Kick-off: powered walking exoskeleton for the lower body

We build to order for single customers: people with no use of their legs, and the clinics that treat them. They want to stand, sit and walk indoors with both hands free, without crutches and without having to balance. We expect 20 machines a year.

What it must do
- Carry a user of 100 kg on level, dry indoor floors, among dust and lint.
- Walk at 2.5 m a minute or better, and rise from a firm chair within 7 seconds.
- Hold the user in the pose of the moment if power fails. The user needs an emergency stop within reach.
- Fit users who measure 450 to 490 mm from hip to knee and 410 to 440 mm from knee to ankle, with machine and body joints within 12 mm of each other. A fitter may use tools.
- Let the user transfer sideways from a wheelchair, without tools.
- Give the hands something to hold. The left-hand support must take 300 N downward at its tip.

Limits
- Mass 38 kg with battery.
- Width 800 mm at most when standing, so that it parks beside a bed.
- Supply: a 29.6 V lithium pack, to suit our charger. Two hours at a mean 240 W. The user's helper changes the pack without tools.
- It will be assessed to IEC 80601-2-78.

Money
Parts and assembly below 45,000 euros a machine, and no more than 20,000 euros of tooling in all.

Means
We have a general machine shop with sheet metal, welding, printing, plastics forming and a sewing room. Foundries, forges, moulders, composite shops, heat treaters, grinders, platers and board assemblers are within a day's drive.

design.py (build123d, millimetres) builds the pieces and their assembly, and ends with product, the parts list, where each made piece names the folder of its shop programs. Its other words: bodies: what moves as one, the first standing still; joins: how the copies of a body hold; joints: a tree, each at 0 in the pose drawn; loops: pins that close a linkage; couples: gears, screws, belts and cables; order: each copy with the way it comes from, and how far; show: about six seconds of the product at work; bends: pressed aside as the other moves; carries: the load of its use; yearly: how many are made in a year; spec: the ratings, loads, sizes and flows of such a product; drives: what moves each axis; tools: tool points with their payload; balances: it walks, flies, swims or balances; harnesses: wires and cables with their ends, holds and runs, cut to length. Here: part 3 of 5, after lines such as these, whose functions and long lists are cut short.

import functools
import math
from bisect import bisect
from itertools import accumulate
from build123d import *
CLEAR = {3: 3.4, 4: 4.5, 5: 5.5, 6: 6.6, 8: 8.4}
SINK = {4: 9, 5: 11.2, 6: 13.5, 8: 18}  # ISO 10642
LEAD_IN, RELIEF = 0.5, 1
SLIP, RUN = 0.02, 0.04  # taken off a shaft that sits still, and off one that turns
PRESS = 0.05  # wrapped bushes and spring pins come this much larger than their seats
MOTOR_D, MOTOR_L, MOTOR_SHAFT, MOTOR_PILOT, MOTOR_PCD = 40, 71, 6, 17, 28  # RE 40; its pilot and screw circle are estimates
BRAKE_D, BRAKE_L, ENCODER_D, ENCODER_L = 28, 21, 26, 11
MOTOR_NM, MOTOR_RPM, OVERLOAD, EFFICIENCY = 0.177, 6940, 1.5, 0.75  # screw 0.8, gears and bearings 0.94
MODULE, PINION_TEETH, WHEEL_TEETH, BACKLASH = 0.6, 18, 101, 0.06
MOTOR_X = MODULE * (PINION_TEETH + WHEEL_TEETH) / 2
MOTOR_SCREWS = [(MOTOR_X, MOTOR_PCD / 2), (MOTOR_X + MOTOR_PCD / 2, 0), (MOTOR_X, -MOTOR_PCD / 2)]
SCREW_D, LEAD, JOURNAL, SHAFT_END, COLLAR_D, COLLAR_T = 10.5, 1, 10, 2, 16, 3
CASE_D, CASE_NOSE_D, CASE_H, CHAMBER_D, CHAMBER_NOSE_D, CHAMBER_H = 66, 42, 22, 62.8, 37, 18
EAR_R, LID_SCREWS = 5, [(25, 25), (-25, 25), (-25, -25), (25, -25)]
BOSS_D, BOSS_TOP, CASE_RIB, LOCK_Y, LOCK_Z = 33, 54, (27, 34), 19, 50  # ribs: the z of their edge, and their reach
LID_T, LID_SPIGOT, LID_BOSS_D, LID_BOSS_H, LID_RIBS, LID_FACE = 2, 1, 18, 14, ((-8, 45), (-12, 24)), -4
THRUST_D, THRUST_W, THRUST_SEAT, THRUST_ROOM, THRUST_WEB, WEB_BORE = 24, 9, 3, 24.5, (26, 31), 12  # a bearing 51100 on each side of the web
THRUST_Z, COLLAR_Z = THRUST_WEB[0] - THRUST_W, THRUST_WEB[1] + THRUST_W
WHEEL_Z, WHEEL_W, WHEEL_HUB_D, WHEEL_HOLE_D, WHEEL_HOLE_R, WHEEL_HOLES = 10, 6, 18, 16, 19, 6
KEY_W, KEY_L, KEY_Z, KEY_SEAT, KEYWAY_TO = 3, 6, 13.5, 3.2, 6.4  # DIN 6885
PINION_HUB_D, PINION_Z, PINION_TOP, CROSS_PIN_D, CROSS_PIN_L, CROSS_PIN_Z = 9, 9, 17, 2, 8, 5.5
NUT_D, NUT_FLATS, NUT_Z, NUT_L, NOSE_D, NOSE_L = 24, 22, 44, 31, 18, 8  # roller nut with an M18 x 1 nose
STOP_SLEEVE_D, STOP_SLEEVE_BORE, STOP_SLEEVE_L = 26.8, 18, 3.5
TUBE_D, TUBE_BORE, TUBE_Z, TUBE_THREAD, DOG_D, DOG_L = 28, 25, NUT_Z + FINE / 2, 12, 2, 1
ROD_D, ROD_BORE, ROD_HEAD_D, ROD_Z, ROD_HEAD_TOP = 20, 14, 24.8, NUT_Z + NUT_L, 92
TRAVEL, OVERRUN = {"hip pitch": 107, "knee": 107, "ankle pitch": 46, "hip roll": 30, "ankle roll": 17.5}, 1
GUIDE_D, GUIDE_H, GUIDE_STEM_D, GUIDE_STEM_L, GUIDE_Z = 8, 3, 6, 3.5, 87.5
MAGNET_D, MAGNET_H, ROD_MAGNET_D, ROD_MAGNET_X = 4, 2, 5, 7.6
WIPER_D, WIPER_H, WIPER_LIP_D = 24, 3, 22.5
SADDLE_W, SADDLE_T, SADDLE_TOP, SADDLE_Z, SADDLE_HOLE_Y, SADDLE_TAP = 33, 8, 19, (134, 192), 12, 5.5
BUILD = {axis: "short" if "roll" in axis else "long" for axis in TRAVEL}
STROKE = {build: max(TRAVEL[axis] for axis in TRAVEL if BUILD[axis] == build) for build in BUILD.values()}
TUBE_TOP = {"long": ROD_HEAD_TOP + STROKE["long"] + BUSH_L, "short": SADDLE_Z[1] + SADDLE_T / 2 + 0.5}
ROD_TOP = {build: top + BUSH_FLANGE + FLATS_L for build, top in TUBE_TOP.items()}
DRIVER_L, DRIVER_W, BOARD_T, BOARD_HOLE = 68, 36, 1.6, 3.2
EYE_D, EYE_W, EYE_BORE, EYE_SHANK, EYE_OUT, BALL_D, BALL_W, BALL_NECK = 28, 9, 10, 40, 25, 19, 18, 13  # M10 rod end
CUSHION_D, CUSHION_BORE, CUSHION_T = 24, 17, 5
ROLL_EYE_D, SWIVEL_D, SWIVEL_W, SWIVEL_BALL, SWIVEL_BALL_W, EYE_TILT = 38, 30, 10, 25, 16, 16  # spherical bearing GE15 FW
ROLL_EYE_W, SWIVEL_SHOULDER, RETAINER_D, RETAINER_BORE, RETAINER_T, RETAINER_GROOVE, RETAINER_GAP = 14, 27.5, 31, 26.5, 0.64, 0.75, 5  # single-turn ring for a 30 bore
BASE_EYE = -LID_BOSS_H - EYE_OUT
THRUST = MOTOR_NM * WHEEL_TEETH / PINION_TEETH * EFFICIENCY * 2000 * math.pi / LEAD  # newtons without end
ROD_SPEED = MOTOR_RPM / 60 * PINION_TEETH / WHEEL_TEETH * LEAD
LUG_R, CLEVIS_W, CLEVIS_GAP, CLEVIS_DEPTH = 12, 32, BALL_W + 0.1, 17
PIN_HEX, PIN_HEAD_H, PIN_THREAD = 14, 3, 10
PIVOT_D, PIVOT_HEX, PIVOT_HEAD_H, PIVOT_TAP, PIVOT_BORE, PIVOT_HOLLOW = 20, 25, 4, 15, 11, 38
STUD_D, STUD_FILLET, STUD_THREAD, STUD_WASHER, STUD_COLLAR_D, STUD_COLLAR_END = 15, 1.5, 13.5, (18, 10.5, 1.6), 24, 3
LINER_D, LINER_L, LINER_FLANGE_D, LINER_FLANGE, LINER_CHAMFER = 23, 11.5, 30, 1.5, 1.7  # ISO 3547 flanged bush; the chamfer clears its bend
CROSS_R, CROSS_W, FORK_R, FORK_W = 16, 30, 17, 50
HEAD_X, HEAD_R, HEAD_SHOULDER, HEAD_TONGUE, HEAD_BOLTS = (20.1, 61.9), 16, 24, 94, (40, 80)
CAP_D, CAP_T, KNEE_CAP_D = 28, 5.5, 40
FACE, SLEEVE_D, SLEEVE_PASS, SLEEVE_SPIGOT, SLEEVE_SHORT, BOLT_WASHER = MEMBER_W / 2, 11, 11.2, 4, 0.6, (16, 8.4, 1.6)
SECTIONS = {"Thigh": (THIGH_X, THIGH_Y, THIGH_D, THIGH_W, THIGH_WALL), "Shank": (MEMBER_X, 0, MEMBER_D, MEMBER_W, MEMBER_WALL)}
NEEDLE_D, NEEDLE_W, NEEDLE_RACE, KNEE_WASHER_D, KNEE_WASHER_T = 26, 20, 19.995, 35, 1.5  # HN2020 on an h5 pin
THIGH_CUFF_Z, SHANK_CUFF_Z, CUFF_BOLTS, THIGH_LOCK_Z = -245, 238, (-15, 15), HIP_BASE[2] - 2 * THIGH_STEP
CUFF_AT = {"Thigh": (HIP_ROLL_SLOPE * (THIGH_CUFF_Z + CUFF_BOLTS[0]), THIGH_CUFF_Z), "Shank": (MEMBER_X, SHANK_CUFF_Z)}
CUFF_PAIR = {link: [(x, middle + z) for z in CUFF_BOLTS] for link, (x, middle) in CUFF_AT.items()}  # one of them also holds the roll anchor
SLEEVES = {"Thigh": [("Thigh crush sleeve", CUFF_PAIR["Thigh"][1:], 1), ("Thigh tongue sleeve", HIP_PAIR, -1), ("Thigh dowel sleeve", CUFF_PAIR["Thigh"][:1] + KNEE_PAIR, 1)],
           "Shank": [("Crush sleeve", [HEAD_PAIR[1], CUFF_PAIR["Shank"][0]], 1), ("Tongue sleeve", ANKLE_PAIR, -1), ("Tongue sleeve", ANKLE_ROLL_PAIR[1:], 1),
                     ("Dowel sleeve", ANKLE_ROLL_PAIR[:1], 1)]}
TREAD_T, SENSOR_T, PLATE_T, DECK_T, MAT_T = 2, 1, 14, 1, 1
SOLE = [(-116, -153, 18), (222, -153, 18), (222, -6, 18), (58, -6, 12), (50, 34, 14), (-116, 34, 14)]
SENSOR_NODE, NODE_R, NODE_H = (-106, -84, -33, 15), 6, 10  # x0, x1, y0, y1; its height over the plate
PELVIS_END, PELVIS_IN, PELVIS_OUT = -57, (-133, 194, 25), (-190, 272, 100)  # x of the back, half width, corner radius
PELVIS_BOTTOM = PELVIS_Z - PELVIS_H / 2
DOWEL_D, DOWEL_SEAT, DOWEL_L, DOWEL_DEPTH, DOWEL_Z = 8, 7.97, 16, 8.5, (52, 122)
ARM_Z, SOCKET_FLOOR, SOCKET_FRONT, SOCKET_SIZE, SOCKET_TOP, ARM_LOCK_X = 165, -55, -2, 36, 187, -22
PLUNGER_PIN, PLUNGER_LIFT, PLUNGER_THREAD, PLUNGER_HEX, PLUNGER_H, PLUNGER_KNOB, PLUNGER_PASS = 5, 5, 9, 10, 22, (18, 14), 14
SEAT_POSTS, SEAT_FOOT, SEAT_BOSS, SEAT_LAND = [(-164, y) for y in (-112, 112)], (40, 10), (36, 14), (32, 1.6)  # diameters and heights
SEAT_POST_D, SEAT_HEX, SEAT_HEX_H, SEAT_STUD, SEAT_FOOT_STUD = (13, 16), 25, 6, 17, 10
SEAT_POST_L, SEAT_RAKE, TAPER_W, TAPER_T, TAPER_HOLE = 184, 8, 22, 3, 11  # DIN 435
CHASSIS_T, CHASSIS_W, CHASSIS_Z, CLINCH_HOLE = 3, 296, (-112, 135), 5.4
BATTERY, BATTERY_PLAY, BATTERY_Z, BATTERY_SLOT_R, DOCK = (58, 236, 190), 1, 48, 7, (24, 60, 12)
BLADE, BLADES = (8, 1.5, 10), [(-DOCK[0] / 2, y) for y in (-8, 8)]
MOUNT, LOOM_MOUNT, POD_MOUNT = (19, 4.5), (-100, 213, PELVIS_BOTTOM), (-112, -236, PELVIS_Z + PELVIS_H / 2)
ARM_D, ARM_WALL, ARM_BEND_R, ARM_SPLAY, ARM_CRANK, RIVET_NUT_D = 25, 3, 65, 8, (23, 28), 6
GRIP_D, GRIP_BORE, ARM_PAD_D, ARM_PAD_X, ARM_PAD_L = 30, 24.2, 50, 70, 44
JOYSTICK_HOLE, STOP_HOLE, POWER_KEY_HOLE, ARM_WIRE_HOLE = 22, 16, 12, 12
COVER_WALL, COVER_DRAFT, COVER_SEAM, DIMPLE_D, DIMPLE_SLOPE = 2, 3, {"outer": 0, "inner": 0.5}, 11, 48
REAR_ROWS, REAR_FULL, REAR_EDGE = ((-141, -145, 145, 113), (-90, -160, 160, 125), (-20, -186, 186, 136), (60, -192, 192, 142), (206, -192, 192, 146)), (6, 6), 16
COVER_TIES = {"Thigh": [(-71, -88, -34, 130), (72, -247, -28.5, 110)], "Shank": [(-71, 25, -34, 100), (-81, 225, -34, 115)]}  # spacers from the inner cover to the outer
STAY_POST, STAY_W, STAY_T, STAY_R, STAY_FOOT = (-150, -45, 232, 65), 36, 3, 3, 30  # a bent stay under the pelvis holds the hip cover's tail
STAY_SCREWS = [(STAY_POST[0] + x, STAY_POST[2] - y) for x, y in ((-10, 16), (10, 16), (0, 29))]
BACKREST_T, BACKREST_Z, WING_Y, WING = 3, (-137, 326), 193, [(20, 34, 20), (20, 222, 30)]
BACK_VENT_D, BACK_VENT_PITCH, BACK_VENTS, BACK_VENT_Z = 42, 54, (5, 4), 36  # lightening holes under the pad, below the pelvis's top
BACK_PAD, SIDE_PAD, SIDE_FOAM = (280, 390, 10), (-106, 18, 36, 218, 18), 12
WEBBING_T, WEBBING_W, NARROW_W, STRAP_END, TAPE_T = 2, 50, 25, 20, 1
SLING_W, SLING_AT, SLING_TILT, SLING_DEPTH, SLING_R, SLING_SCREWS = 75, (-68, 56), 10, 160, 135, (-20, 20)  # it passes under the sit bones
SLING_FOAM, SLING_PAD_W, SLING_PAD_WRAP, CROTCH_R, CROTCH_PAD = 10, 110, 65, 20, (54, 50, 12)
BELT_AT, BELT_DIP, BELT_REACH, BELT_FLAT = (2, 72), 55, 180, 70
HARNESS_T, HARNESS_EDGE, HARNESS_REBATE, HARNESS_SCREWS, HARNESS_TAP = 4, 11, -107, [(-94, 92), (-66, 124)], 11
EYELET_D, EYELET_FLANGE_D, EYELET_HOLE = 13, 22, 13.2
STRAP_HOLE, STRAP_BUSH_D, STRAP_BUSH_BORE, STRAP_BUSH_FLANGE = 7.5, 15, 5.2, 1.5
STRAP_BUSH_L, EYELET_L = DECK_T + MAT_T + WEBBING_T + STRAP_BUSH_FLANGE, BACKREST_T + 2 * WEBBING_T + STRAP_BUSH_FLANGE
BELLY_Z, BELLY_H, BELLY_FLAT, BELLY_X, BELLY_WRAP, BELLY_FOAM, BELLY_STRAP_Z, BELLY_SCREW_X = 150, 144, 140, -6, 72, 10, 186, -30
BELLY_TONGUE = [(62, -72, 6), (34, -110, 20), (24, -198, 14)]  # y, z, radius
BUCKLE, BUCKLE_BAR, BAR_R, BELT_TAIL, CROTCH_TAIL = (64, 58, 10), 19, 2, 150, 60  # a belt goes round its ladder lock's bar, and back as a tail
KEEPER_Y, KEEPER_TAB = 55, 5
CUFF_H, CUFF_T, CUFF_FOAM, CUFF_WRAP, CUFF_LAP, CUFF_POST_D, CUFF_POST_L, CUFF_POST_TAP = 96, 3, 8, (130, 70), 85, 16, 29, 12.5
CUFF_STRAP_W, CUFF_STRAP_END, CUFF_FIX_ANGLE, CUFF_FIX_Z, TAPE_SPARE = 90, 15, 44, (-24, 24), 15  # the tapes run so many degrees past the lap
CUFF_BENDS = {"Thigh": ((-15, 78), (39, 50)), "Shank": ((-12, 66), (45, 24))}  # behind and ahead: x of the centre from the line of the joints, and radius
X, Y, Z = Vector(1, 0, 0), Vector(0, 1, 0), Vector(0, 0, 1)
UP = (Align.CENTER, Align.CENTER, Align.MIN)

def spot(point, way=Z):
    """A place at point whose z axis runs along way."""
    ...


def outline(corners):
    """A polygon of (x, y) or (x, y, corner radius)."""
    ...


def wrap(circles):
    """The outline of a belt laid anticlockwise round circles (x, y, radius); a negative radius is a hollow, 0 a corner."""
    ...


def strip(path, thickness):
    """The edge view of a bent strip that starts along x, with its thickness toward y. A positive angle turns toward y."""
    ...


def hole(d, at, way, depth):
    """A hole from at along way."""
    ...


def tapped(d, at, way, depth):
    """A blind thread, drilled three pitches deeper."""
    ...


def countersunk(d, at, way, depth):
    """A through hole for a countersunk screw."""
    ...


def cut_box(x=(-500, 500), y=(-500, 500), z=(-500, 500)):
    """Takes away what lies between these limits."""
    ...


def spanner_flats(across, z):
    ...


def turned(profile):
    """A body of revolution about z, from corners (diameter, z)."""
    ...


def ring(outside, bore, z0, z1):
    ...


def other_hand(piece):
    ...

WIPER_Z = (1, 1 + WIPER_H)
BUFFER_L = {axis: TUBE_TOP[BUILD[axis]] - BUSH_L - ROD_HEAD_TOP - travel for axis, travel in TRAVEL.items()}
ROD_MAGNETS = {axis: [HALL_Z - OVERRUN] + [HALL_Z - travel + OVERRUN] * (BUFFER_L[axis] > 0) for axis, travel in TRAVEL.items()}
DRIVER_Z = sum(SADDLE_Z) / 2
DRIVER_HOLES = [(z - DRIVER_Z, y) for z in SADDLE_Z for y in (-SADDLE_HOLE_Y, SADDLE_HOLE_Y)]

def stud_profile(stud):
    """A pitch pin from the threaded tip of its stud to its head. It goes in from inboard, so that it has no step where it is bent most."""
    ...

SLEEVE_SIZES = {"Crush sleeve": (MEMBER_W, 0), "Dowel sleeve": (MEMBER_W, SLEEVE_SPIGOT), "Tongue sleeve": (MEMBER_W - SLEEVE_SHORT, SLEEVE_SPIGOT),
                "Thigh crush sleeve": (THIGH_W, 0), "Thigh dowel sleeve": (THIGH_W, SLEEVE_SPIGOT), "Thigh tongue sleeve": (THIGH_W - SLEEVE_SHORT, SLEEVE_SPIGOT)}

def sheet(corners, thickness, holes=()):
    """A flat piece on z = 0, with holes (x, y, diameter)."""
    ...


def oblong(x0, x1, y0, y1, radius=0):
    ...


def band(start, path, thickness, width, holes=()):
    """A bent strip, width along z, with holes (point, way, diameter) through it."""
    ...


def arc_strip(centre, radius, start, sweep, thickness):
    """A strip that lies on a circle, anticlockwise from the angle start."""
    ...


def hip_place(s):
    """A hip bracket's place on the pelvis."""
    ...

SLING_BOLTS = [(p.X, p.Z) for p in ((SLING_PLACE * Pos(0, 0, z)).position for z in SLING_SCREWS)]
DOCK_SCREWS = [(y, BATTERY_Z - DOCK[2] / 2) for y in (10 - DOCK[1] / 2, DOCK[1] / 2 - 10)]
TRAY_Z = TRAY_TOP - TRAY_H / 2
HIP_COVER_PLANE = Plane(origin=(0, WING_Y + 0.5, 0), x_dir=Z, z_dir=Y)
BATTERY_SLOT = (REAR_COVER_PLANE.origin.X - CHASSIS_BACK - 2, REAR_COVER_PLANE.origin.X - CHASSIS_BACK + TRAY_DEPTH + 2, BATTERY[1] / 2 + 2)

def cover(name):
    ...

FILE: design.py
def make_left_inner_shank_cover():
    return other_hand(cover(("shank", "inner")))


def make_right_inner_shank_cover():
    return cover(("shank", "inner"))


PLUNGER_HOLE = HIP_COVER_PLANE.location.inverse() * hip_place(1) * spot((ARM_LOCK_X, 0, SOCKET_TOP + PLUNGER_H - 6), -Z)


def make_left_hip_cover():
    with BuildPart() as part:
        add(cover("hip"))
        hole(PLUNGER_PASS, PLUNGER_HOLE.position, PLUNGER_HOLE.z_axis.direction, PLUNGER_PASS)
    return part.part


def make_right_hip_cover():
    return other_hand(cover("hip"))


STAY_DROP = PELVIS_BOTTOM - STAY_POST[1]
STAY_STRIP = Pos(-STAY_FOOT - STAY_R - STAY_T, 0), [STAY_FOOT, (STAY_R, 90), STAY_DROP + 4], STAY_T


def make_cover_stay():
    """The outer faces of its foot and its leg meet at the origin."""
    holes = [((y - STAY_POST[2], 0, x - STAY_POST[0]), Y, CLEAR[4]) for x, y in STAY_SCREWS]
    return band(*STAY_STRIP, STAY_W, holes + [((0, STAY_DROP, 0), -X, CLINCH_HOLE)])


def make_rear_cover():
    low, high, half = BATTERY_SLOT
    with BuildPart() as part:
        add(cover("rear"))
        with BuildSketch(Plane.YZ.offset(REAR_ROWS[-1][0] - 28)):  # through the cover's top, out of which the battery stands
            add(outline(oblong(-half, half, low, high, BATTERY_SLOT_R)))
        extrude(amount=50, mode=Mode.SUBTRACT)
    return part.part


# ================================================================ Body supports
BACKREST_R = PELVIS_IN[2] - BACKREST_T
BACK_FLAT, WING_ROOT = WING_Y - PELVIS_IN[2], PELVIS_IN[0] + PELVIS_IN[2]
BACKREST_START = Pos(WING[0][0], WING_Y) * Rot(0, 0, 180)
BACKREST_PATH = [WING[0][0] - WING_ROOT, (BACKREST_R, 90), 2 * BACK_FLAT, (BACKREST_R, 90), WING[0][0] - WING_ROOT]
EYELETS = [*SLING_BOLTS, BELT_AT, (BELLY_SCREW_X, BELLY_STRAP_Z)]
WING_HOLES = [*((*at, EYELET_HOLE) for at in EYELETS), *((*at, SINK[6] + 1) for at in HARNESS_SCREWS)]
INSIDE_Y = WING_Y - BACKREST_T  # 380 between the wings
TAIL = [(BACK_FLAT - 4, WING[0][1]), (BACK_FLAT - 34, BACKREST_Z[0], 20), (34 - BACK_FLAT, BACKREST_Z[0], 20), (4 - BACK_FLAT, WING[0][1])]


def make_backrest():
    with BuildPart() as part:
        with BuildSketch(Plane.XY.offset(WING[0][1])):
            add(BACKREST_START * strip(BACKREST_PATH, BACKREST_T))
        extrude(amount=BACKREST_Z[1] - WING[0][1])
        with BuildSketch(Plane.XZ):
            add(outline([(PELVIS_OUT[0], WING[0][1]), *WING, (WING_ROOT, BACKREST_Z[1]), (PELVIS_OUT[0], BACKREST_Z[1])]))
            for x, z, d in WING_HOLES:
                with Locations((x, z)):
                    Circle(d / 2, mode=Mode.SUBTRACT)
        extrude(amount=PELVIS_OUT[1], both=True, mode=Mode.INTERSECT)
        with BuildSketch(Plane.YZ.offset(PELVIS_IN[0])):
            add(outline(TAIL))
        extrude(amount=BACKREST_T)
        with BuildSketch(Plane.YZ.offset(PELVIS_IN[0])):
            with Locations((0, BACK_VENT_Z)), GridLocations(BACK_VENT_PITCH, BACK_VENT_PITCH, *BACK_VENTS):
                Circle(BACK_VENT_D / 2)
        extrude(amount=BACKREST_T, mode=Mode.SUBTRACT)
    return part.part


BACK_PAD_OUTLINE = oblong(-BACK_PAD[0] / 2, BACK_PAD[0] / 2, BACKREST_Z[1] - 10 - BACK_PAD[1], BACKREST_Z[1] - 10, 40)


def make_back_pad():
    return sheet(BACK_PAD_OUTLINE, BACK_PAD[2])


def make_back_pad_cover():
    return sheet(BACK_PAD_OUTLINE, 1)


def make_side_pad():
    """Lines a wing, over the straps' ends and their eyelets."""
    return sheet(oblong(*SIDE_PAD), SIDE_FOAM)


@functools.cache
def make_left_harness_plate():
    """Screwed to the pelvis behind a wing, it takes the pull of sling and belts. It is drawn in x and z, with its inner face on z = HARNESS_T."""
    with BuildPart() as part:
        with BuildSketch():
            add(wrap([(*at, HARNESS_EDGE) for at in (*EYELETS, HARNESS_SCREWS[0])]))
            add(outline([(-50, 82, 8), (-12, 86, 8), (-32, 154, 6), (-50, 122, 8)]), mode=Mode.SUBTRACT)
            with Locations(*EYELETS):
                Circle(CLEAR[5] / 2, mode=Mode.SUBTRACT)
        extrude(amount=HARNESS_T)
        for at in HARNESS_SCREWS:
            countersunk(6, (*at, HARNESS_T), -Z, HARNESS_T)
    return part.part


def make_right_harness_plate():
    return other_hand(make_left_harness_plate())


EYELET_PROFILE = [(EYELET_D, EYELET_L), (EYELET_D, STRAP_BUSH_FLANGE), (EYELET_FLANGE_D, STRAP_BUSH_FLANGE)]


def make_harness_eyelet():
    """Passes through a strap's doubled end and the wing, and is screwed down on the harness plate; the screw's head lies flush in its flange."""
    return turned([(CLEAR[5], EYELET_L), *EYELET_PROFILE, (EYELET_FLANGE_D, 0), (SINK[5], 0), (CLEAR[5], (SINK[5] - CLEAR[5]) / 2)])


LOOP_R = INSIDE_Y - WEBBING_T


def eyeleted(path):
    """A strap that runs along x from its eyelet at the origin."""
    return Pos(-STRAP_END, 0), [STRAP_END + path[0], *path[1:]], WEBBING_T


def belt_strip(side, radius, flat):
    """Half a belt: forward from its eyelet, round the user, round the buckle's bar, and back along itself."""
    run, outside = flat / 2 - BUCKLE_BAR, radius + WEBBING_T + 2 * BAR_R
    return eyeleted([side, (radius, 90), run, (BAR_R, -180), run, (outside, -round(math.degrees((BELT_TAIL - run) / outside)))])


def doubler(width, eyelets):
    """A second layer of webbing, box-stitched on a strap's end round the eyelets."""
    return sheet(oblong(-STRAP_END, STRAP_END, -width / 2, width / 2), WEBBING_T, [(0, y, EYELET_HOLE) for y in eyelets])


def make_sling_doubler():
    return doubler(SLING_W, SLING_SCREWS)


def make_belt_doubler():
    return doubler(WEBBING_W, [0])


SLING_SIDE, SLING_FLAT = SLING_DEPTH - SLING_R, 2 * (LOOP_R - SLING_R)
SLING_STRIP = eyeleted([SLING_SIDE, (SLING_R, 90), SLING_FLAT, (SLING_R, 90), SLING_SIDE + STRAP_END])
SLING_PAD_BEND = (SLING_R - SLING_FOAM, SLING_PAD_WRAP)
SLING_PAD_STRIP = (Pos(SLING_SIDE, SLING_R + WEBBING_T) * Rot(0, 0, 90 - SLING_PAD_WRAP) * Pos(0, -SLING_R), [SLING_PAD_BEND, SLING_FLAT, SLING_PAD_BEND], SLING_FOAM)
BELT_R, BELLY_R = LOOP_R - BELT_FLAT / 2, LOOP_R - BELLY_FLAT / 2
BELT_STRIP = belt_strip(BELT_REACH - BELT_R, BELT_R, BELT_FLAT)
BELLY_STRAP_STRIP = belt_strip(BELLY_X - BELLY_SCREW_X, BELLY_R, BELLY_FLAT)
KEEPER_SIDE = [KEEPER_TAB, (WEBBING_T, 90), 2 * BAR_R - WEBBING_T, (WEBBING_T, -90)]
KEEPER_STRIP = Pos(-WEBBING_W / 2 - 3 * WEBBING_T - KEEPER_TAB, 0), [*KEEPER_SIDE, WEBBING_W, *KEEPER_SIDE[::-1]], WEBBING_T
# The crotch strap runs under the sling, then level, then up into the hip belt's buckle
CROTCH_PLACE = Location(Plane.XZ) * Pos(*SLING_AT) * Rot(0, 0, SLING_TILT) * Pos(-SLING_W / 2, -SLING_DEPTH - 2 * WEBBING_T)
CROTCH_LEVEL = (CROTCH_PLACE * Pos(SLING_W, -CROTCH_R)).position + Z * CROTCH_R
CROTCH_TURN = math.radians(90 - BELT_DIP)
CROTCH_END = (Pos(BELT_AT[0], 0, BELT_AT[1]) * Rot(0, BELT_DIP, 0) * Pos(BELT_REACH + WEBBING_T, 0, 0)).position - CROTCH_LEVEL
CROTCH_CORNER = (CROTCH_R + WEBBING_T) * math.tan(CROTCH_TURN / 2)
CROTCH_RISE = CROTCH_END.Z / math.sin(CROTCH_TURN) - CROTCH_CORNER - BAR_R - WEBBING_T
CROTCH_PATH = [SLING_W, (CROTCH_R, -SLING_TILT), CROTCH_END.X - CROTCH_END.Z / math.tan(CROTCH_TURN) - CROTCH_CORNER,
               (CROTCH_R, 90 - BELT_DIP), CROTCH_RISE, (BAR_R, -180), CROTCH_RISE, (CROTCH_R + WEBBING_T + 2 * BAR_R, BELT_DIP - 90), CROTCH_TAIL]


def make_seat_sling():
    return band(*SLING_STRIP, SLING_W, [((0, y, z), Y, EYELET_HOLE) for y in (0, 2 * INSIDE_Y - WEBBING_T) for z in SLING_SCREWS])


def make_sling_pad():
    return band(*SLING_PAD_STRIP, SLING_PAD_W)


def make_crotch_strap():
    """With sling and hip belt it closes a loop round each thigh, and draws the sling under the user."""
    return band(Location(), CROTCH_PATH, WEBBING_T, NARROW_W)


def make_crotch_pad():
    length, width, radius = CROTCH_PAD
    return sheet(oblong(-length, 0, -width / 2, width / 2, radius), SLING_FOAM)


def make_hip_belt():
    """One half; a buckle joins the two over the lap."""
    return band(*BELT_STRIP, WEBBING_W, [((0, 0, 0), Y, EYELET_HOLE)])


def make_belly_strap():
    return band(*BELLY_STRAP_STRIP, WEBBING_W, [((0, 0, 0), Y, EYELET_HOLE)])


def make_belt_keeper():
    """Bar-tacked on the belly pad. The right strap and its tail slide in it; the left one lies free, so that the pad swings aside when the buckle is opened."""
    return band(*KEEPER_STRIP, NARROW_W)


def belly_strip(outside, thickness):
    """Where the strip starts, its path and its thickness."""
    bend = (outside - thickness, BELLY_WRAP)
    return Pos(0, -BELLY_FLAT / 2) * Rot(0, 0, 90 - BELLY_WRAP) * Pos(-8, -outside), [8, bend, BELLY_FLAT, bend, 8], thickness


TONGUE = [(BELLY_TONGUE[0][0], -BELLY_H / 2), *BELLY_TONGUE[1:], *((-y, z, r) for y, z, r in BELLY_TONGUE[:0:-1]), (-BELLY_TONGUE[0][0], -BELLY_H / 2)]


def belly_layer(outside, thickness):
    """One layer of the belly pad, with its tongue; the bends' centres lie on x = 0."""
    start, *form = belly_strip(outside, thickness)
    with BuildPart() as part:
        with BuildSketch():
            add(start * strip(*form))
        extrude(amount=BELLY_H / 2, both=True)
        with BuildSketch(Plane.YZ.offset(outside - thickness)):
            add(outline(TONGUE))
        extrude(amount=thickness)
    return part.part


def make_belly_pad_cover():
    with BuildPart() as part:
        add(belly_layer(BELLY_R, WEBBING_T))
        with BuildSketch(Plane.YZ.offset(BELLY_R)):  # the buckle's back sinks into this window
            with Locations((0, BELLY_STRAP_Z - BELLY_Z)):
                RectangleRounded(BUCKLE[0] + 1, BUCKLE[1] + 1, 4)
        extrude(amount=-WEBBING_T, mode=Mode.SUBTRACT)
    return part.part


def make_belly_pad():
    return belly_layer(BELLY_R - WEBBING_T, BELLY_FOAM)


def cuff_strip(link, inset, thickness):
    """A C about z, open to the front and inside. The shell's flat lies on y = 0, with the leg's member toward +y."""
    (rear_x, rear_r), (front_x, front_r) = CUFF_BENDS[link]
    start = Pos(front_x, -front_r) * Rot(0, 0, 180 - CUFF_WRAP[1]) * Pos(0, inset - front_r - thickness)
    return start, [(front_r - inset, CUFF_WRAP[1]), front_x - rear_x, (rear_r - inset, CUFF_WRAP[0])], thickness


def cuff_ends(link):
    """The shell's rear and front bend, each as its centre and outer radius."""
    return [((x, -r), r + CUFF_T) for x, r in CUFF_BENDS[link]]


LAP_START = 90 + CUFF_WRAP[0] - CUFF_LAP


def cuff_strap_strip(link):
    """Closes the cuff: from its lap of hook and loop behind, round the leg, to its bolted end in front."""
    (rear, rear_r), (front, front_r) = cuff_ends(link)
    rear_r, span = rear_r + 2 * TAPE_T, math.dist(rear, front)
    leaves = math.degrees(math.atan2(front[1] - rear[1], front[0] - rear[0]) - math.acos((rear_r - front_r) / span))
    start, lap, thickness = arc_strip(rear, rear_r, LAP_START, (leaves - LAP_START) % 360, WEBBING_T)
    return start, [*lap, math.sqrt(span ** 2 - (rear_r - front_r) ** 2), (front_r, CUFF_FIX_ANGLE + math.degrees(CUFF_STRAP_END / front_r) - leaves)], thickness


def cuff_doubler_strip(link):
    centre, radius = cuff_ends(link)[1]
    half = math.degrees(CUFF_STRAP_END / radius)
    return arc_strip(centre, radius + WEBBING_T, CUFF_FIX_ANGLE - half, 2 * half, WEBBING_T)


def cuff_tape(link, kind):
    """The hook tape is bonded on the shell, and the loop tape is sewn in the strap."""
    (centre, radius), hook = cuff_ends(link)[0], kind == "hook"
    return band(*arc_strip(centre, radius + TAPE_T * (not hook), LAP_START - TAPE_SPARE * hook, CUFF_LAP + TAPE_SPARE, TAPE_T), CUFF_STRAP_W)


CUFF_FIX_WAY, CUFF_SUNK = X.rotate(Axis.Z, CUFF_FIX_ANGLE), CUFF_T + 0.4  # the rim of a head lies flush in the hollow of the bend


def cuff_fixings(link, height=0):
    """Where the strap's two bolts pass, at a height over the shell."""
    centre, radius = cuff_ends(link)[1]
    return [Vector(*centre, z) + CUFF_FIX_WAY * (radius + height) for z in CUFF_FIX_Z]


def cuff_webbing(link, form):
    with BuildPart() as part:
        add(band(*form(link), CUFF_STRAP_W))
        for at in cuff_fixings(link, -1):
            hole(STRAP_HOLE, at, CUFF_FIX_WAY, STRAP_BUSH_L)
    return part.part


def cuff_screws(link):
    return [(CUFF_AT[link][0], 0, z) for z in CUFF_BOLTS]


def cuff(link):
    """Its screws are sunk flush, under the unbroken pad."""
    with BuildPart() as part:
        add(band(*cuff_strip(link, 0, CUFF_T), CUFF_H))
        for at in cuff_screws(link):
            countersunk(5, at, Y, CUFF_T)
        for at in cuff_fixings(link, -CUFF_SUNK):
            countersunk(4, at, CUFF_FIX_WAY, CUFF_SUNK)
    return part.part


def make_thigh_cuff():
    return cuff("Thigh")


def make_shank_cuff():
    return cuff("Shank")


def make_thigh_cuff_pad():
    return band(*cuff_strip("Thigh", CUFF_FOAM, CUFF_FOAM), CUFF_H)


def make_shank_cuff_pad():
    return band(*cuff_strip("Shank", CUFF_FOAM, CUFF_FOAM), CUFF_H)


def make_thigh_strap():
    return cuff_webbing("Thigh", cuff_strap_strip)


def make_shank_strap():
    return cuff_webbing("Shank", cuff_strap_strip)


def make_thigh_doubler():
    return cuff_webbing("Thigh", cuff_doubler_strip)


def make_shank_doubler():
    return cuff_webbing("Shank", cuff_doubler_strip)


def make_cuff_post():
    """A bolt holds it to the member, and a screw holds the cuff to it."""
    with BuildPart() as part:
        add(nut(5, CUFF_POST_D, CUFF_POST_L))
        tapped(8, (0, 0, 0), Z, CUFF_POST_TAP)
    return part.part

# ================================================================ Bought parts
MOTOR_TAIL = CASE_H + MOTOR_L
ENCODER_TOP = MOTOR_TAIL + BRAKE_L + ENCODER_L


def make_motor():
    with BuildPart() as part:
        add(turned([(MOTOR_SHAFT + RUN, CASE_H - 2), (MOTOR_PILOT - SLIP, CASE_H - 2), (MOTOR_PILOT - SLIP, CASE_H), (MOTOR_D, CASE_H, 0.5),
                    (MOTOR_D, MOTOR_TAIL, 0.5), (MOTOR_SHAFT + RUN, MOTOR_TAIL)]))
        for x, y in MOTOR_SCREWS:
            hole(3, (x - MOTOR_X, y, CASE_H), Z, 5)
    return part.part


def make_motor_rotor():
    with BuildPart() as part:
        add(ring(MOTOR_SHAFT - SLIP, 0, SHAFT_END, ENCODER_TOP - 3))
        hole(CROSS_PIN_D, (MOTOR_SHAFT / 2, 0, CROSS_PIN_Z), -X, MOTOR_SHAFT)
    return part.part


def make_brake():
    return ring(BRAKE_D, MOTOR_SHAFT + 0.4, MOTOR_TAIL, MOTOR_TAIL + BRAKE_L)


def make_encoder():
    with BuildPart() as part:
        add(turned([(0, ENCODER_TOP - ENCODER_L), (ENCODER_D, ENCODER_TOP - ENCODER_L), (ENCODER_D, ENCODER_TOP, 1.5), (0, ENCODER_TOP)]))
        hole(MOTOR_SHAFT + 0.4, (0, 0, ENCODER_TOP - ENCODER_L), Z, ENCODER_L - 2)
    return part.part


def make_cross_pin():
    return ring(CROSS_PIN_D + PRESS, CROSS_PIN_D / 2, -CROSS_PIN_L / 2, CROSS_PIN_L / 2)


def roller_screw(build):
    """Its end and collar are machined by the supplier; the thread isn't drawn."""
    top, root = ROD_Z + NOSE_L + STROKE[build] + 1, COLLAR_Z + COLLAR_T
    with BuildPart() as part:
        add(turned([(0, SHAFT_END), (JOURNAL, SHAFT_END), (JOURNAL, COLLAR_Z), (COLLAR_D, COLLAR_Z), (COLLAR_D, root), (SCREW_D, root), (SCREW_D, top), (0, top)]))
        with BuildSketch(Plane.YZ.offset(KEY_SEAT)):
            with Locations((0, KEY_Z)):
                SlotOverall(KEY_L, KEY_W, rotation=90)
        extrude(amount=KEY_W, mode=Mode.SUBTRACT)
    return part.part


def make_roller_nut():
    with BuildPart() as part:
        add(turned([(SCREW_D + RUN, NUT_Z), (NUT_D, NUT_Z), (NUT_D, ROD_Z), (NOSE_D, ROD_Z), (NOSE_D, ROD_Z + NOSE_L), (SCREW_D + RUN, ROD_Z + NOSE_L)]))
        spanner_flats(NUT_FLATS, (ROD_Z - 12, ROD_Z - 3))
    return part.part


def make_wheel_key():
    with BuildPart() as part:
        with BuildSketch(Plane.YZ.offset(KEY_SEAT)):
            with Locations((0, KEY_Z)):
                SlotOverall(KEY_L, KEY_W, rotation=90)
        extrude(amount=KEY_W)
    return part.part


def make_thrust_bearing_outer():
    """The housing washer, which bears on z = 0, with the balls."""
    return ring(THRUST_D, JOURNAL + 1, 0, THRUST_W - THRUST_SEAT - RUN)


def make_thrust_bearing_inner():
    return ring(THRUST_D - 0.1, JOURNAL, THRUST_W - THRUST_SEAT, THRUST_W)


def make_journal_bush():
    return ring(WEB_BORE + PRESS, JOURNAL + RUN, THRUST_WEB[0] + LEAD_IN, THRUST_WEB[1] - LEAD_IN)


def set_screw(d, length, dog_d, dog_l):
    """Its shoulder bears on z = 0, with the dog below."""
    with BuildPart() as part:
        add(turned([(0, -dog_l), (dog_d, -dog_l), (dog_d, 0), (d - 0.4, 0), (d, 0.2), (d, length - dog_l), (0, length - dog_l)]))
        with BuildSketch(Plane.XY.offset(length - dog_l)):
            RegularPolygon(d / 4, 6, major_radius=False)
        extrude(amount=-0.4 * d, mode=Mode.SUBTRACT)
    return part.part


def make_plunger_body():
    """Its hexagon, which holds the spring, bears on z = 0."""
    with BuildPart() as part:
        add(nut(PLUNGER_PIN, PLUNGER_HEX, PLUNGER_H))
        add(ring(8, PLUNGER_PIN, -PLUNGER_THREAD, 0))
    return part.part


def make_plunger_pin():
    d, tip, (knob, high) = PLUNGER_PIN - RUN, -PLUNGER_THREAD - PLUNGER_LIFT, PLUNGER_KNOB
    return turned([(0, tip), (d - 1, tip), (d, tip + LEAD_IN), (d, PLUNGER_H), (PLUNGER_HEX, PLUNGER_H), (PLUNGER_HEX, PLUNGER_H + high / 2, 2),
                   (knob, PLUNGER_H + high - 5, 1), (knob, PLUNGER_H + high, 3), (0, PLUNGER_H + high)])


def make_rod_wiper():
    """Its lip is drawn as it sits on the rod."""
    return ring(WIPER_D, ROD_D - 0.1, *WIPER_Z)


def make_key_magnet():
    return ring(MAGNET_D, 0, 0, MAGNET_H)


def make_rod_magnet():
    return ring(ROD_MAGNET_D, 0, 0, MAGNET_H)


def make_rod_end():
    """The eye lies at the origin with its bore along y; the shank points to -z."""
    with BuildPart() as part:
        Cylinder(EYE_D / 2, EYE_W, rotation=(90, 0, 0))
        with Locations((0, 0, -EYE_SHANK)):
            Cylinder(EYE_BORE / 2, EYE_SHANK - EYE_D / 2 + 2, align=UP)
        Sphere(BALL_D / 2 + 0.03, rotation=(90, 0, 0), mode=Mode.SUBTRACT)
    return part.part


def make_rod_end_ball():
    with BuildPart() as part:
        Sphere(BALL_D / 2)
        Cylinder(BALL_NECK / 2, BALL_W)
        Hole(EYE_BORE / 2)
    return part.part


def make_stud_bearing_outer():
    with BuildPart() as part:
        Cylinder(SWIVEL_D / 2, SWIVEL_W)
        Sphere(SWIVEL_BALL / 2 + 0.03, mode=Mode.SUBTRACT)
    return part.part


def make_stud_bearing_inner():
    with BuildPart() as part:
        Sphere(SWIVEL_BALL / 2)
        Cylinder(SWIVEL_BALL, SWIVEL_BALL_W, mode=Mode.INTERSECT)
        Hole(STUD_D / 2)
    return part.part


def make_retaining_ring():
    with BuildPart() as part:
        add(ring(RETAINER_D, RETAINER_BORE, 0, RETAINER_T))
        cut_box(x=(0, 500), y=(-RETAINER_GAP / 2, RETAINER_GAP / 2))
    return part.part


def make_bolt_washer():
    return ring(*BOLT_WASHER[:2], 0, BOLT_WASHER[2])


def make_stud_washer():
    return ring(*STUD_WASHER[:2], 0, STUD_WASHER[2])


def make_lined_bush():
    """Wrapped from strip; the flange bears on z = 0."""
    bore = PIVOT_D + 0.02
    return turned([(bore, LINER_FLANGE - LINER_L), (LINER_D + PRESS, LINER_FLANGE - LINER_L), (LINER_D + PRESS, 0, LINER_FLANGE), (LINER_FLANGE_D, 0),
                   (LINER_FLANGE_D, LINER_FLANGE), (bore, LINER_FLANGE, 2 * LINER_FLANGE)])


def make_needle_bearing():
    return ring(NEEDLE_D, PIVOT_D + 0.03, -NEEDLE_W, 0)


def make_thrust_washer():
    return ring(KNEE_WASHER_D, PIVOT_D + 0.2, 0, KNEE_WASHER_T)


def make_sole_sensor():
    """A pressure-sensing film for the left foot. The floor's whole force passes through it, from the tread to the plate; its CAN node stands up through the plate."""
    with BuildPart() as part:
        add(sheet(SOLE, SENSOR_T))
        add(sheet(oblong(*SENSOR_NODE, NODE_R), SENSOR_T + PLATE_T + NODE_H))
    return part.part


def make_battery():
    """It stands on z = 0, with a sprung contact for each pole in its base, a handle in its top and an insert in its back for the thumb screw."""
    with BuildPart() as part:
        Box(*BATTERY, align=UP)
        fillet(part.edges().filter_by(Axis.Z), 6)
        fillet(part.edges().group_by(Axis.Z)[-1], 3)
        with BuildSketch(Plane.XY.offset(BATTERY[2])):
            SlotOverall(110, 46, rotation=90)
        extrude(amount=-26, mode=Mode.SUBTRACT)
        with Locations((0, 0, BATTERY[2] - 7)):
            Box(12, 112, 7, align=UP)
        hole(6, (-BATTERY[0] / 2, 0, TRAY_Z - BATTERY_Z), X, 10)
        with Locations(*[(BATTERY[0] / 2 + BATTERY_PLAY + x, y) for x, y in BLADES]):
            Box(BLADE[0] + 3 * BATTERY_PLAY, BLADE[1], BLADE[2] + 1, align=UP, mode=Mode.SUBTRACT)
    return part.part


def make_battery_dock():
    """The blade connector on which the battery stands; its back lies on x = 0 and its top on z = 0."""
    with BuildPart() as part:
        Box(*DOCK, align=(Align.MAX, Align.CENTER, Align.MAX))
        for y, z in DOCK_SCREWS:
            hole(CLEAR[4], (0, y, z - BATTERY_Z), -X, DOCK[0])
    return part.part


def make_dock_blade():
    with BuildPart() as part:
        Box(*BLADE, align=UP)
    return part.part


def make_seat_foot():
    """Its steel plate bears on z = 0."""
    d, height = SEAT_FOOT
    return turned([(0, -height), (d, -height, 6), (d, 0), (8, 0), (8, SEAT_FOOT_STUD), (0, SEAT_FOOT_STUD)])


def make_taper_washer():
    """Its flat face bears on z = 0."""
    half = TAPER_W / 2
    slope = half * math.tan(math.radians(SEAT_RAKE))
    with BuildPart() as part:
        with BuildSketch(Plane.XZ):
            add(outline([(-half, 0), (-half, slope - TAPER_T), (half, -slope - TAPER_T), (half, 0)]))
        extrude(amount=half, both=True)
        Hole(TAPER_HOLE / 2)
    return part.part


def make_tie_mount():
    """Its bridge lies along x, and the tie passes under it."""
    with BuildPart() as part:
        Box(MOUNT[0], MOUNT[0], 1.5, align=UP)
        Box(10, 6, MOUNT[1], align=UP)
        cut_box(x=(-2.5, 2.5), z=(1.5, 3.2))
    return part.part


def make_dowel():
    return ring(DOWEL_D, 0, 0, DOWEL_L)


def make_clinch_nut():
    return turned([(4, -0.9), (CLINCH_HOLE, -0.9), (CLINCH_HOLE, 0), (7.9, 0), (7.9, 2), (4, 2)])


def make_rivet_nut():
    """As set: its thin head is sunk in the arm's wall, and its shank is upset behind it."""
    return turned([(4, -10), (RIVET_NUT_D, -10), (RIVET_NUT_D, -5), (RIVET_NUT_D + 1.5, -5), (RIVET_NUT_D + 1.5, -3.8), (RIVET_NUT_D, -3.5),
                   (RIVET_NUT_D, -1), (RIVET_NUT_D + 1, -0.5), (4, -0.5)])


def make_thumb_screw():
    return turned([(0, -10), (6, -10), (6, 0), (12, 0), (12, 14), (22, 14, 1), (22, 24, 2), (0, 24)])


def make_joystick():
    return turned([(0, -12), (JOYSTICK_HOLE, -12), (JOYSTICK_HOLE, 0), (30, 0), (30, 3, 1), (22, 4), (8, 14), (8, 20), (20, 26, 3), (20, 38, 6), (0, 38)])


def make_stop_button():
    return turned([(0, -12), (STOP_HOLE, -12), (STOP_HOLE, 0), (20, 0), (20, 4), (13, 4), (13, 9), (24, 9), (24, 17, 4), (0, 17)])


def make_power_button():
    return turned([(0, -12), (POWER_KEY_HOLE, -12), (POWER_KEY_HOLE, 0), (14, 0), (14, 1), (12, 1.8), (9, 1.8), (9, 1.2), (0, 1.2)])


def make_keypad():
    with BuildPart() as part:
        with BuildSketch():
            RectangleRounded(40, 44, 4)
        extrude(amount=3)
        with BuildSketch(Plane.XY.offset(3)):
            with Locations((9, 0)):
                Rectangle(16, 36)
            with Locations(*[(-11, y) for y in (-13, 0, 13)]):
                Circle(5)
        extrude(amount=1)
    return part.part


def grip(length):
    """Closed at z = 0."""
    return turned([(GRIP_BORE, -length), (GRIP_D, -length, 1), (GRIP_D, 4, 4), (0, 4), (0, 0), (GRIP_BORE, 0)])


def ladder_lock(bar, width, turn):
    """Cuts a strap's way into a buckle, round a bar so far from the middle, and out again."""
    run = BUCKLE[0] / 2 + 1 - bar
    add(Rot(turn, 0, 0) * band(Pos(WEBBING_T, -bar - run) * Rot(0, 0, 90), [run, (BAR_R, -180), run], WEBBING_T, width), mode=Mode.SUBTRACT)


def make_buckle():
    """The straps enter its two ladder locks on x = 0."""
    width, height, thick = BUCKLE
    with BuildPart() as part:
        with BuildSketch(Plane.YZ.offset(-WEBBING_T)):
            RectangleRounded(width, height, 4)
            with Locations((0, height / 2 + 6), (0, -height / 2 - 6)):
                Circle(12, mode=Mode.SUBTRACT)
        extrude(amount=thick + WEBBING_T)
        fillet(part.edges().group_by(Axis.X)[-1], 2)
        for turn in (0, 180):
            ladder_lock(BUCKLE_BAR, WEBBING_W, turn)
    return part.part


def make_harness_buckle():
    with BuildPart() as part:
        add(make_buckle())
        ladder_lock(BAR_R + WEBBING_T, NARROW_W, 90)
    return part.part


def spacer(length):
    """Female at both ends."""
    with BuildPart() as part:
        with BuildSketch():
            RegularPolygon(7 / 2, 6, major_radius=False)
        extrude(amount=length)
        hole(4, (0, 0, 0), Z, 10)
        hole(4, (0, 0, length), -Z, 10)
    return part.part


def standoff(d, length):
    """Male and female; it stands on z = 0."""
    with BuildPart() as part:
        with BuildSketch():
            RegularPolygon({3: 5.5, 4: 8}[d] / 2, 6, major_radius=False)
        extrude(amount=length)
        add(ring(d, 0, -6, 0))
        hole(d, (0, 0, length), -Z, min(10, length - 2))
    return part.part


def screw(standard, d, length):
    """Its head bears on z = 0; a countersunk head ends there."""
    if standard == "ISO4762":
        head, top, key = {3: 5.5, 4: 7, 5: 8.5, 6: 10, 8: 13}[d], d, {3: 2.5, 4: 3, 5: 4, 6: 5, 8: 6}[d]
        form = [(d, 0), (head, 0), (head, 0.9 * d), (head - 0.2 * d, top)]
    elif standard == "ISO7380":
        head, top, key = {3: 5.7, 4: 7.6, 5: 9.5, 6: 10.5, 8: 14}[d], 0.55 * d, {3: 2, 4: 2.5, 5: 3, 6: 4, 8: 5}[d]
        form = [(d, 0), (head, 0), (head, 0.1 * d), (0.8 * head, 0.35 * d), (0.5 * head, top)]
    elif standard == "ISO10642":
        top, key, form = 0, {4: 2.5, 5: 3, 6: 4, 8: 5}[d], [(d, -0.62 * d), (2.24 * d, 0)]
    else:
        top, key, form = 2.4, 2, [(d, 0), (5.5, 0), (5.5, 1.4), (3.6, 2.4)]
    with BuildPart() as part:
        add(turned([(0, -length), (0.8 * d, -length), (d, 0.1 * d - length), *form, (0, top)]))
        with BuildSketch(Plane.XY.offset(top)):
            RegularPolygon(key / 2, 6, major_radius=False)
        extrude(amount=-0.4 * d, mode=Mode.SUBTRACT)
    return part.part


def nut(d, flats, height, collar=0):
    with BuildPart() as part:
        with BuildSketch():
            RegularPolygon(flats / 2, 6, major_radius=False)
        extrude(amount=height)
        if collar:
            Cylinder(0.45 * flats, height + collar, align=UP)
        Hole(d / 2)
    return part.part


# ================================================================ Layout: every copy's place and body, the joints, and the order of assembly
PLACES, BODIES, ACTUATORS = {}, {"pelvis": []}, {}
JOINS, JOINTS, LOOPS, COUPLES, DRIVES, BENDS, ORDER = [], [], [], [], [], [], []


class Link:
    """A body with its frame. With s = -1 it turns the left leg's sizes into the right leg's."""

    def __init__(self, body, place, s=1):
        self.body, self.place, self.s = body, place, s

    def point(self, x=0, y=0, z=0):
        return (self.place * Pos(x, self.s * y, z)).position

    def way(self, way):
        return (self.point(*way) - self.point()).normalized()

    def has(self, piece, place=Location()):
        """Adds a copy of the piece, and gives its name."""
        PLACES.setdefault(piece, []).append(self.place * place)
        BODIES.setdefault(self.body, []).append(f"{piece}-{len(PLACES[piece])}")
        return BODIES[self.body][-1]

    def at(self, piece, point, way):
        """Adds a copy of a round piece, with its z axis along way."""
        hand = lambda v: Vector(v.X, self.s * v.Y, v.Z)
        return self.has(piece, spot(hand(Vector(point)), hand(way)))

    def turned_over(self, piece, x=0, y=0, z=0):
        """Adds a copy of a piece that is turned over for the right side."""
        return self.has(piece, Pos(x, self.s * y, z) * Rot(90 - 90 * self.s, 0, 0))

    def put(self, copies, way, travel):
        return {"put": [copies] if isinstance(copies, str) else copies, "from": self.way(way), "travel": travel}

    def fit(self, piece, points, way, travel):
        """The step that brings round pieces to these points from the side way."""
        return self.put([self.at(piece, p, way) for p in points], way, travel)


def group(name, first, *steps):
    ORDER.append({"group": name, "steps": [{"put": [first] if isinstance(first, str) else first}, *steps]})
    return f"@{name}"


def joined(copy, to, how):
    JOINS.append([copy, to, how])
    return copy


def rod_end(name, link, anchor_link, z, way, pin, kind):
    """An eye with its jam nut, on the actuator's axis at z; its ball belongs to the link that holds the pin. kind: plain, cushioned or stud."""
    across = (link.place.inverse() * spot(link.point(), anchor_link.way(pin))).z_axis.direction
    eye = Location(Plane(origin=(0, 0, z), x_dir=across.cross(way), z_dir=way))
    ball = Link(anchor_link.body, spot(link.point(z=z), anchor_link.way(pin)))
    if kind == "stud":
        first = link.has("Roll eye", eye)
        race = Link(link.body, link.place * eye * Rot(90, 0, 0))
        steps = [race.put([joined(race.has("Stud bearing outer"), first, "press"), ball.has("Stud bearing inner")], Z, 20),
                 race.put(joined(race.has("Retaining ring", Pos(0, 0, SWIVEL_W / 2)), first, "snap"), Z, 10)]
    else:
        first = [link.has("Rod end", eye), ball.has("Rod end ball")]
        steps = [ball.fit("Eye cushion", [w * (CLEVIS_GAP / 2 - CUSHION_T)], w, 10) for w in (Z, -Z) if kind == "cushioned"]
        BENDS.extend([*step["put"], first[0]] for step in steps)
    return group(name, first, *steps, link.put(link.has("Jam nut", eye * Pos(0, 0, -EYE_OUT)), -way, 20))


def actuator(side, name, base_link, base, base_pin, rod_link, eye, rod_pin, motor_way, kinds=("cushioned", "plain")):
    """Builds the actuator of one axis between two eyes, and gives its group."""
    axis, build, a, b = f"{side} {name}", BUILD[name], base_link.point(*base), rod_link.point(*eye)
    sized = lambda piece: piece if build == "long" else f"Short {piece.lower()}"
    rod_eye, mouth = ROD_TOP[build] + EYE_OUT, Pos(0, 0, TUBE_TOP[build])
    along, out = (b - a).normalized(), (b - a).length - rod_eye + BASE_EYE
    place = Location(Plane(origin=a - along * BASE_EYE, x_dir=along.cross(base_link.way(motor_way)).cross(along), z_dir=along))
    case, rod, spindle = Link(f"{axis} case", place), Link(f"{axis} rod", place * Pos(0, 0, out)), Link(f"{axis} screw", place)
    rotor = Link(f"{axis} rotor", place * Pos(MOTOR_X, 0, 0) * Rot(0, 0, 180 / PINION_TEETH))
    motor, brake, encoder = (case.has(piece, Pos(MOTOR_X, 0, 0)) for piece in ("Motor", "Brake", "Encoder"))
    shaft, pinion, wheel = rotor.has("Motor rotor"), rotor.has("Pinion"), spindle.has("Gear wheel")
    lead_screw, lead_nut, pusher = spindle.has(sized("Roller screw")), rod.has("Roller nut"), rod.has(sized("Push rod"))
    gearcase, bush = case.has("Gearcase"), case.has("Guide bush", mouth)
    key = joined(rod.at("Guide key", (ROD_HEAD_D / 2, 0, GUIDE_Z), X), pusher, "press")
    board = case.has("Driver board", Location(Plane(origin=(SADDLE_TOP, 0, DRIVER_Z), x_dir=Z, z_dir=X)))
    drive = group(f"{axis} motor", [motor, shaft, brake, encoder], case.put(joined(pinion, shaft, "glue"), -Z, 20),
                  rotor.put(joined(joined(rotor.at("Cross pin", (0, 0, CROSS_PIN_Z), X), pinion, "press"), shaft, "press"), X, 15))
    ends = (rod_end(f"{axis} base eye", case, base_link, BASE_EYE, -Z, base_pin, kinds[0]), rod_end(f"{axis} rod eye", rod, rod_link, rod_eye, Z, rod_pin, kinds[1]))
    gland = group(f"{axis} gland", bush, case.put(joined(case.has("Rod wiper", mouth), bush, "snap"), Z, 10))
    lower, upper = (case.put([case.at("Thrust bearing outer", Z * z, way), spindle.at("Thrust bearing inner", Z * z, way)], way, 30) for z, way in zip(THRUST_WEB, (-Z, Z)))
    magnets = [joined(rod.at("Rod magnet", (ROD_MAGNET_X, 0, z), X), pusher, "glue") for z in ROD_MAGNETS[name]]
    if BUFFER_L[name]:
        outer_end = case.put(joined(rod.has(f"{name.capitalize()} buffer", Pos(0, 0, ROD_HEAD_TOP)), pusher, "press"), Z, 135)
    else:
        outer_end = case.put(joined(rod.at("Key magnet", (ROD_HEAD_D / 2 + GUIDE_H - MAGNET_H, 0, GUIDE_Z), X), key, "glue"), X, 10)
    built = group(
        f"{axis} actuator", gearcase,
        case.put(joined(case.has("Journal bush"), gearcase, "press"), Z, 30),
        upper,
        case.put(joined(case.has("Stop sleeve", Pos(0, 0, NUT_Z - STOP_SLEEVE_L)), gearcase, "glue"), Z, 20),
        case.put([lead_screw, lead_nut], Z, 55),
        lower,
        {"put": [spindle.has("Wheel key")], "path": [case.way(X) * 3, along * -30]},
        case.put(wheel, -Z, 30),
        spindle.fit("Bearing nut", [(0, 0, WHEEL_Z)], -Z, 20),
        case.put(pusher, Z, 130),
        case.put(magnets, X, 10),
        case.put(case.has(sized("Outer tube")), Z, 180 + out),
        case.fit("Screw M3x6", [(0, LOCK_Y, LOCK_Z)], Y, 20),
        case.put(key, X, 15),
        outer_end,
        case.put(drive, Z, 40),
        case.fit("Screw M3x8", [(x, y, CHAMBER_H) for x, y in MOTOR_SCREWS], -Z, 30),
        case.put(case.has("Gearcase lid"), -Z, 20),
        case.fit("Screw M4x12", [(x, y, LID_FACE) for x, y in LID_SCREWS], -Z, 20),
        *(case.put(case.has("Board saddle", Pos(0, 0, z)), Z, 95 + out) for z in SADDLE_Z),
        case.fit("Set screw", [(0, TUBE_D / 2, z) for z in SADDLE_Z], Y, 10),
        case.put(gland, Z, 25 + out),
        case.put(board, X, 30),
        case.fit("Screw M3x6", [(SADDLE_TOP + BOARD_T, y, DRIVER_Z + z) for z, y in DRIVER_HOLES], X, 20),
        case.put(ends[0], -Z, 20), case.put(ends[1], Z, 20))
    joint = next(joint for joint in JOINTS if joint["name"] == axis)
    lever = abs((a - joint["at"]).cross(along).dot(joint["axis"]))
    DRIVES.append({"joint": axis, "by": [motor, shaft], "rated": round(THRUST * lever / 1000), "peak": round(OVERLOAD * THRUST * lever / 1000),
                   "speed": round(math.degrees(ROD_SPEED / lever)), "brake": True})
    JOINTS.extend([
        {"name": f"{axis} swivel", "type": "ball", "on": base_link.body, "moves": case.body, "at": a, "axis": base_link.way(base_pin), "range": [-EYE_TILT, EYE_TILT]},
        {"name": f"{axis} stroke", "type": "slide", "on": case.body, "moves": rod.body, "at": case.point(z=TUBE_TOP[build]), "axis": along, "range": [-out, TRAVEL[name] - out]},
        {"name": f"{axis} screw", "type": "hinge", "on": case.body, "moves": spindle.body, "at": case.point(z=sum(THRUST_WEB) / 2), "axis": along},
        {"name": f"{axis} rotor", "type": "hinge", "on": case.body, "moves": rotor.body, "at": rotor.point(z=CASE_H), "axis": along}])
    LOOPS.append({"between": [rod.body, rod_link.body], "type": "ball", "at": b, "axis": rod_link.way(rod_pin)})
    COUPLES.extend([{"follows": f"{axis} screw", "drive": f"{axis} stroke", "ratio": -360 / LEAD, "between": [lead_screw, lead_nut], "unit": True},
                    {"follows": f"{axis} rotor", "drive": f"{axis} screw", "ratio": -WHEEL_TEETH / PINION_TEETH, "between": [pinion, wheel]}])
    ACTUATORS[axis] = dict(case=case, motor=motor, brake=brake, encoder=encoder, board=board)
    return built


def hinge(name, parent, child, at, axis, travel):
    JOINTS.append({"name": name, "type": "hinge", "on": parent.body, "moves": child.body, "at": at, "axis": axis, "range": travel})


def pinned(link, eye, way, wide=False):
    """The steps that pin a rod end from the side way; in a wide fork it lies between spacers."""
    eye, half = Vector(eye), (FORK_W if wide else CLEVIS_W) / 2
    spacers = [link.put([link.at("Eye spacer", eye + w * (CLEVIS_GAP / 2), w) for w in (way, -way)], -X, 30)] if wide else []
    pin = link.fit("Lever pin" if wide else "Clevis pin", [eye + way * half], way, 2 * half + 12)
    return [*spacers, pin, link.fit("Locknut M8", [eye - way * half], -way, PIN_THREAD + 0.5)]


def studded(link, name, stud):
    """The steps that lay a collar against the fork, and push the pitch pin through both."""
    return [link.put(link.at(f"{name} collar", Y * (stud[1] - SWIVEL_BALL_W / 2), Y), X, 35), link.fit(f"{name} pin", [Y * (-FORK_W / 2)], -Y, 2 - stud_profile(stud)[0][1])]


def stud_nut(link, stud):
    face = stud[1] + SWIVEL_BALL_W / 2
    return [link.fit("Stud washer", [Y * face], Y, 15), link.fit("Locknut M10", [Y * (face + STUD_WASHER[2])], Y, 15)]


def bushed(name, link, first, faces):
    return group(name, first, *(link.put(joined(link.at("Lined bush", at, way), first, "press"), way, 20) for at, way in faces))


def capped(link, at, way, piece="End cap"):
    return [link.fit(piece, [at], way, 10), link.fit("Countersunk screw M8x16", [Vector(at) + way * CAP_T], way, 20)]


def gimbal(name, cross, link, piece, head_place):
    """A cross with a head on its spindle, built aside."""
    yoke = bushed(f"{name} cross", cross, cross.has("Joint cross"), [(w * (CROSS_W / 2), w) for w in (Y, -Y)])
    head = bushed(f"{name} head", link, link.has(piece, head_place), [(X * HEAD_X[0], -X), (X * HEAD_X[1], X)])
    return yoke, head


def across(link):
    """A member's middle and half its width."""
    _, y, _, width, _ = SECTIONS[link.body.split()[-1].title()]
    return y, width / 2


def sleeved(side, link, name, piece, upper, lower):
    """A member with the tongues of its two joints, and with its sleeves pressed in from the sides."""
    tube, (y, half) = link.has(piece), across(link)
    return group(f"{side} {name.lower()} member", tube, link.put(upper, Z, 135), link.put(lower, -Z, 135),
                 *(link.put([joined(link.at(kind, (x, y + way * (half - SLEEVE_SIZES[kind][0]), z), Y * way), tube, "press") for x, z in spots], -Y * way, 45)
                   for kind, spots, way in SLEEVES[name]))


def bolted(link, spots, under=0, nuts=False, way=-Y, washer=0):
    """Bolts through a member from the side way, into the threads of an anchor or a cuff post, or into nuts. A washer bridges a tongue sleeve's hole."""
    y, half = across(link)
    at = lambda out: [Vector(x, y, z) + way * out for x, z in spots]
    length = 5 * math.ceil((under + 2 * half + washer + 10) / 5)
    steps = [link.fit(f"Screw M8x{length}", at(half + under), way, length + 5)]
    if washer:
        steps.append(link.fit("Washer M8", at(-half), -way, 16))
    return steps + [link.fit("Locknut M8", at(-half - washer), -way, 15 if washer else 11)] if nuts else steps


def cuff_posts(link, name):
    return link.fit("Cuff post", [(x, -FACE, z) for x, z in CUFF_PAIR[name]], -Y, 15)


def cuffed(link, side, name):
    """Fits a cuff. Its strap's doubled end is bolted to the shell through two bushes, and the free end is wrapped round the leg onto the hook tape."""
    shell_y = -FACE - CUFF_POST_L - CUFF_T
    origin, out = Vector(0, shell_y, CUFF_AT[name][1]), CUFF_FIX_WAY
    shell, pad, strap, layer, hooks, loops = (link.turned_over(f"{name} {piece}", *origin) for piece in ("cuff", "cuff pad", "strap", "doubler", "hook tape", "loop tape"))
    fixings = lambda height: [origin + at for at in cuff_fixings(name, height)]
    taped = group(f"{side} {name.lower()} cuff", shell, link.put(joined(hooks, shell, "glue"), -X, 10))
    sewn = group(f"{side} {name.lower()} strap", strap, link.put(joined(layer, strap, "sew"), out, 10), link.put(joined(loops, strap, "sew"), Z, CUFF_H))
    CUFFS.extend([link.put(taped, -Y, 15), link.fit("Countersunk screw M5x12", [(x, shell_y, z) for x, z in CUFF_PAIR[name]], -Y, 20),
                  link.fit("Countersunk screw M4x16", fixings(-CUFF_SUNK), -out, 20)])
    LAST.extend([{"put": [sewn], "in_place": "wound"}, link.put([link.at("Strap bush", at, -out) for at in fixings(STRAP_BUSH_L)], out, 14),
                 link.fit("Locknut M4", fixings(STRAP_BUSH_L), out, 8), link.put(joined(pad, shell, "glue"), -Z, CUFF_H + 5)])


def dressed(link, side, name, parting, posts):
    """The steps that fit a link's two covers and its cuff. Long spacers tie the covers into one box."""
    def half_cover(half, way):
        shell = link.has(f"{side.title()} {half} {name.lower()} cover", Location(Plane(origin=Y * link.s * (parting - COVER_SEAM[half]), x_dir=Z, z_dir=way * link.s)))
        seats = [Vector(x, y, z) + way * (length + COVER_WALL) for x, z, y, length in posts[half]]
        ties = [Vector(x, y + length * (half == "outer"), z) + way * COVER_WALL for x, z, y, length in COVER_TIES[name]]
        if half == "inner":
            shell = group(f"{side} inner {name.lower()} shell", shell, link.fit("Button screw M4x8", ties, way, 15),
                          *(link.fit(f"Spacer M4x{length}", [(x, y, z)], Y, 10) for x, z, y, length in COVER_TIES[name]))
        return [*(link.fit(f"Standoff M4x{length}", [(x, y, z)], way, 10) for x, z, y, length in posts[half]), link.put(shell, way, 120),
                link.fit("Button screw M4x8", seats + ties * (half == "outer"), way, 15)]

    cuffed(link, side, name)
    return [*half_cover("inner", -Y), *half_cover("outer", Y)]


def strap_screws(link, points, way):
    """The steps that screw straps' ends down from the side way, through bushes whose tips stand at these points."""
    return [link.put([link.at("Strap bush", Vector(p) + way * STRAP_BUSH_L, -way) for p in points], way, 20),
            link.fit("Button screw M5x16", [Vector(p) + way * STRAP_BUSH_L for p in points], way, 20)]
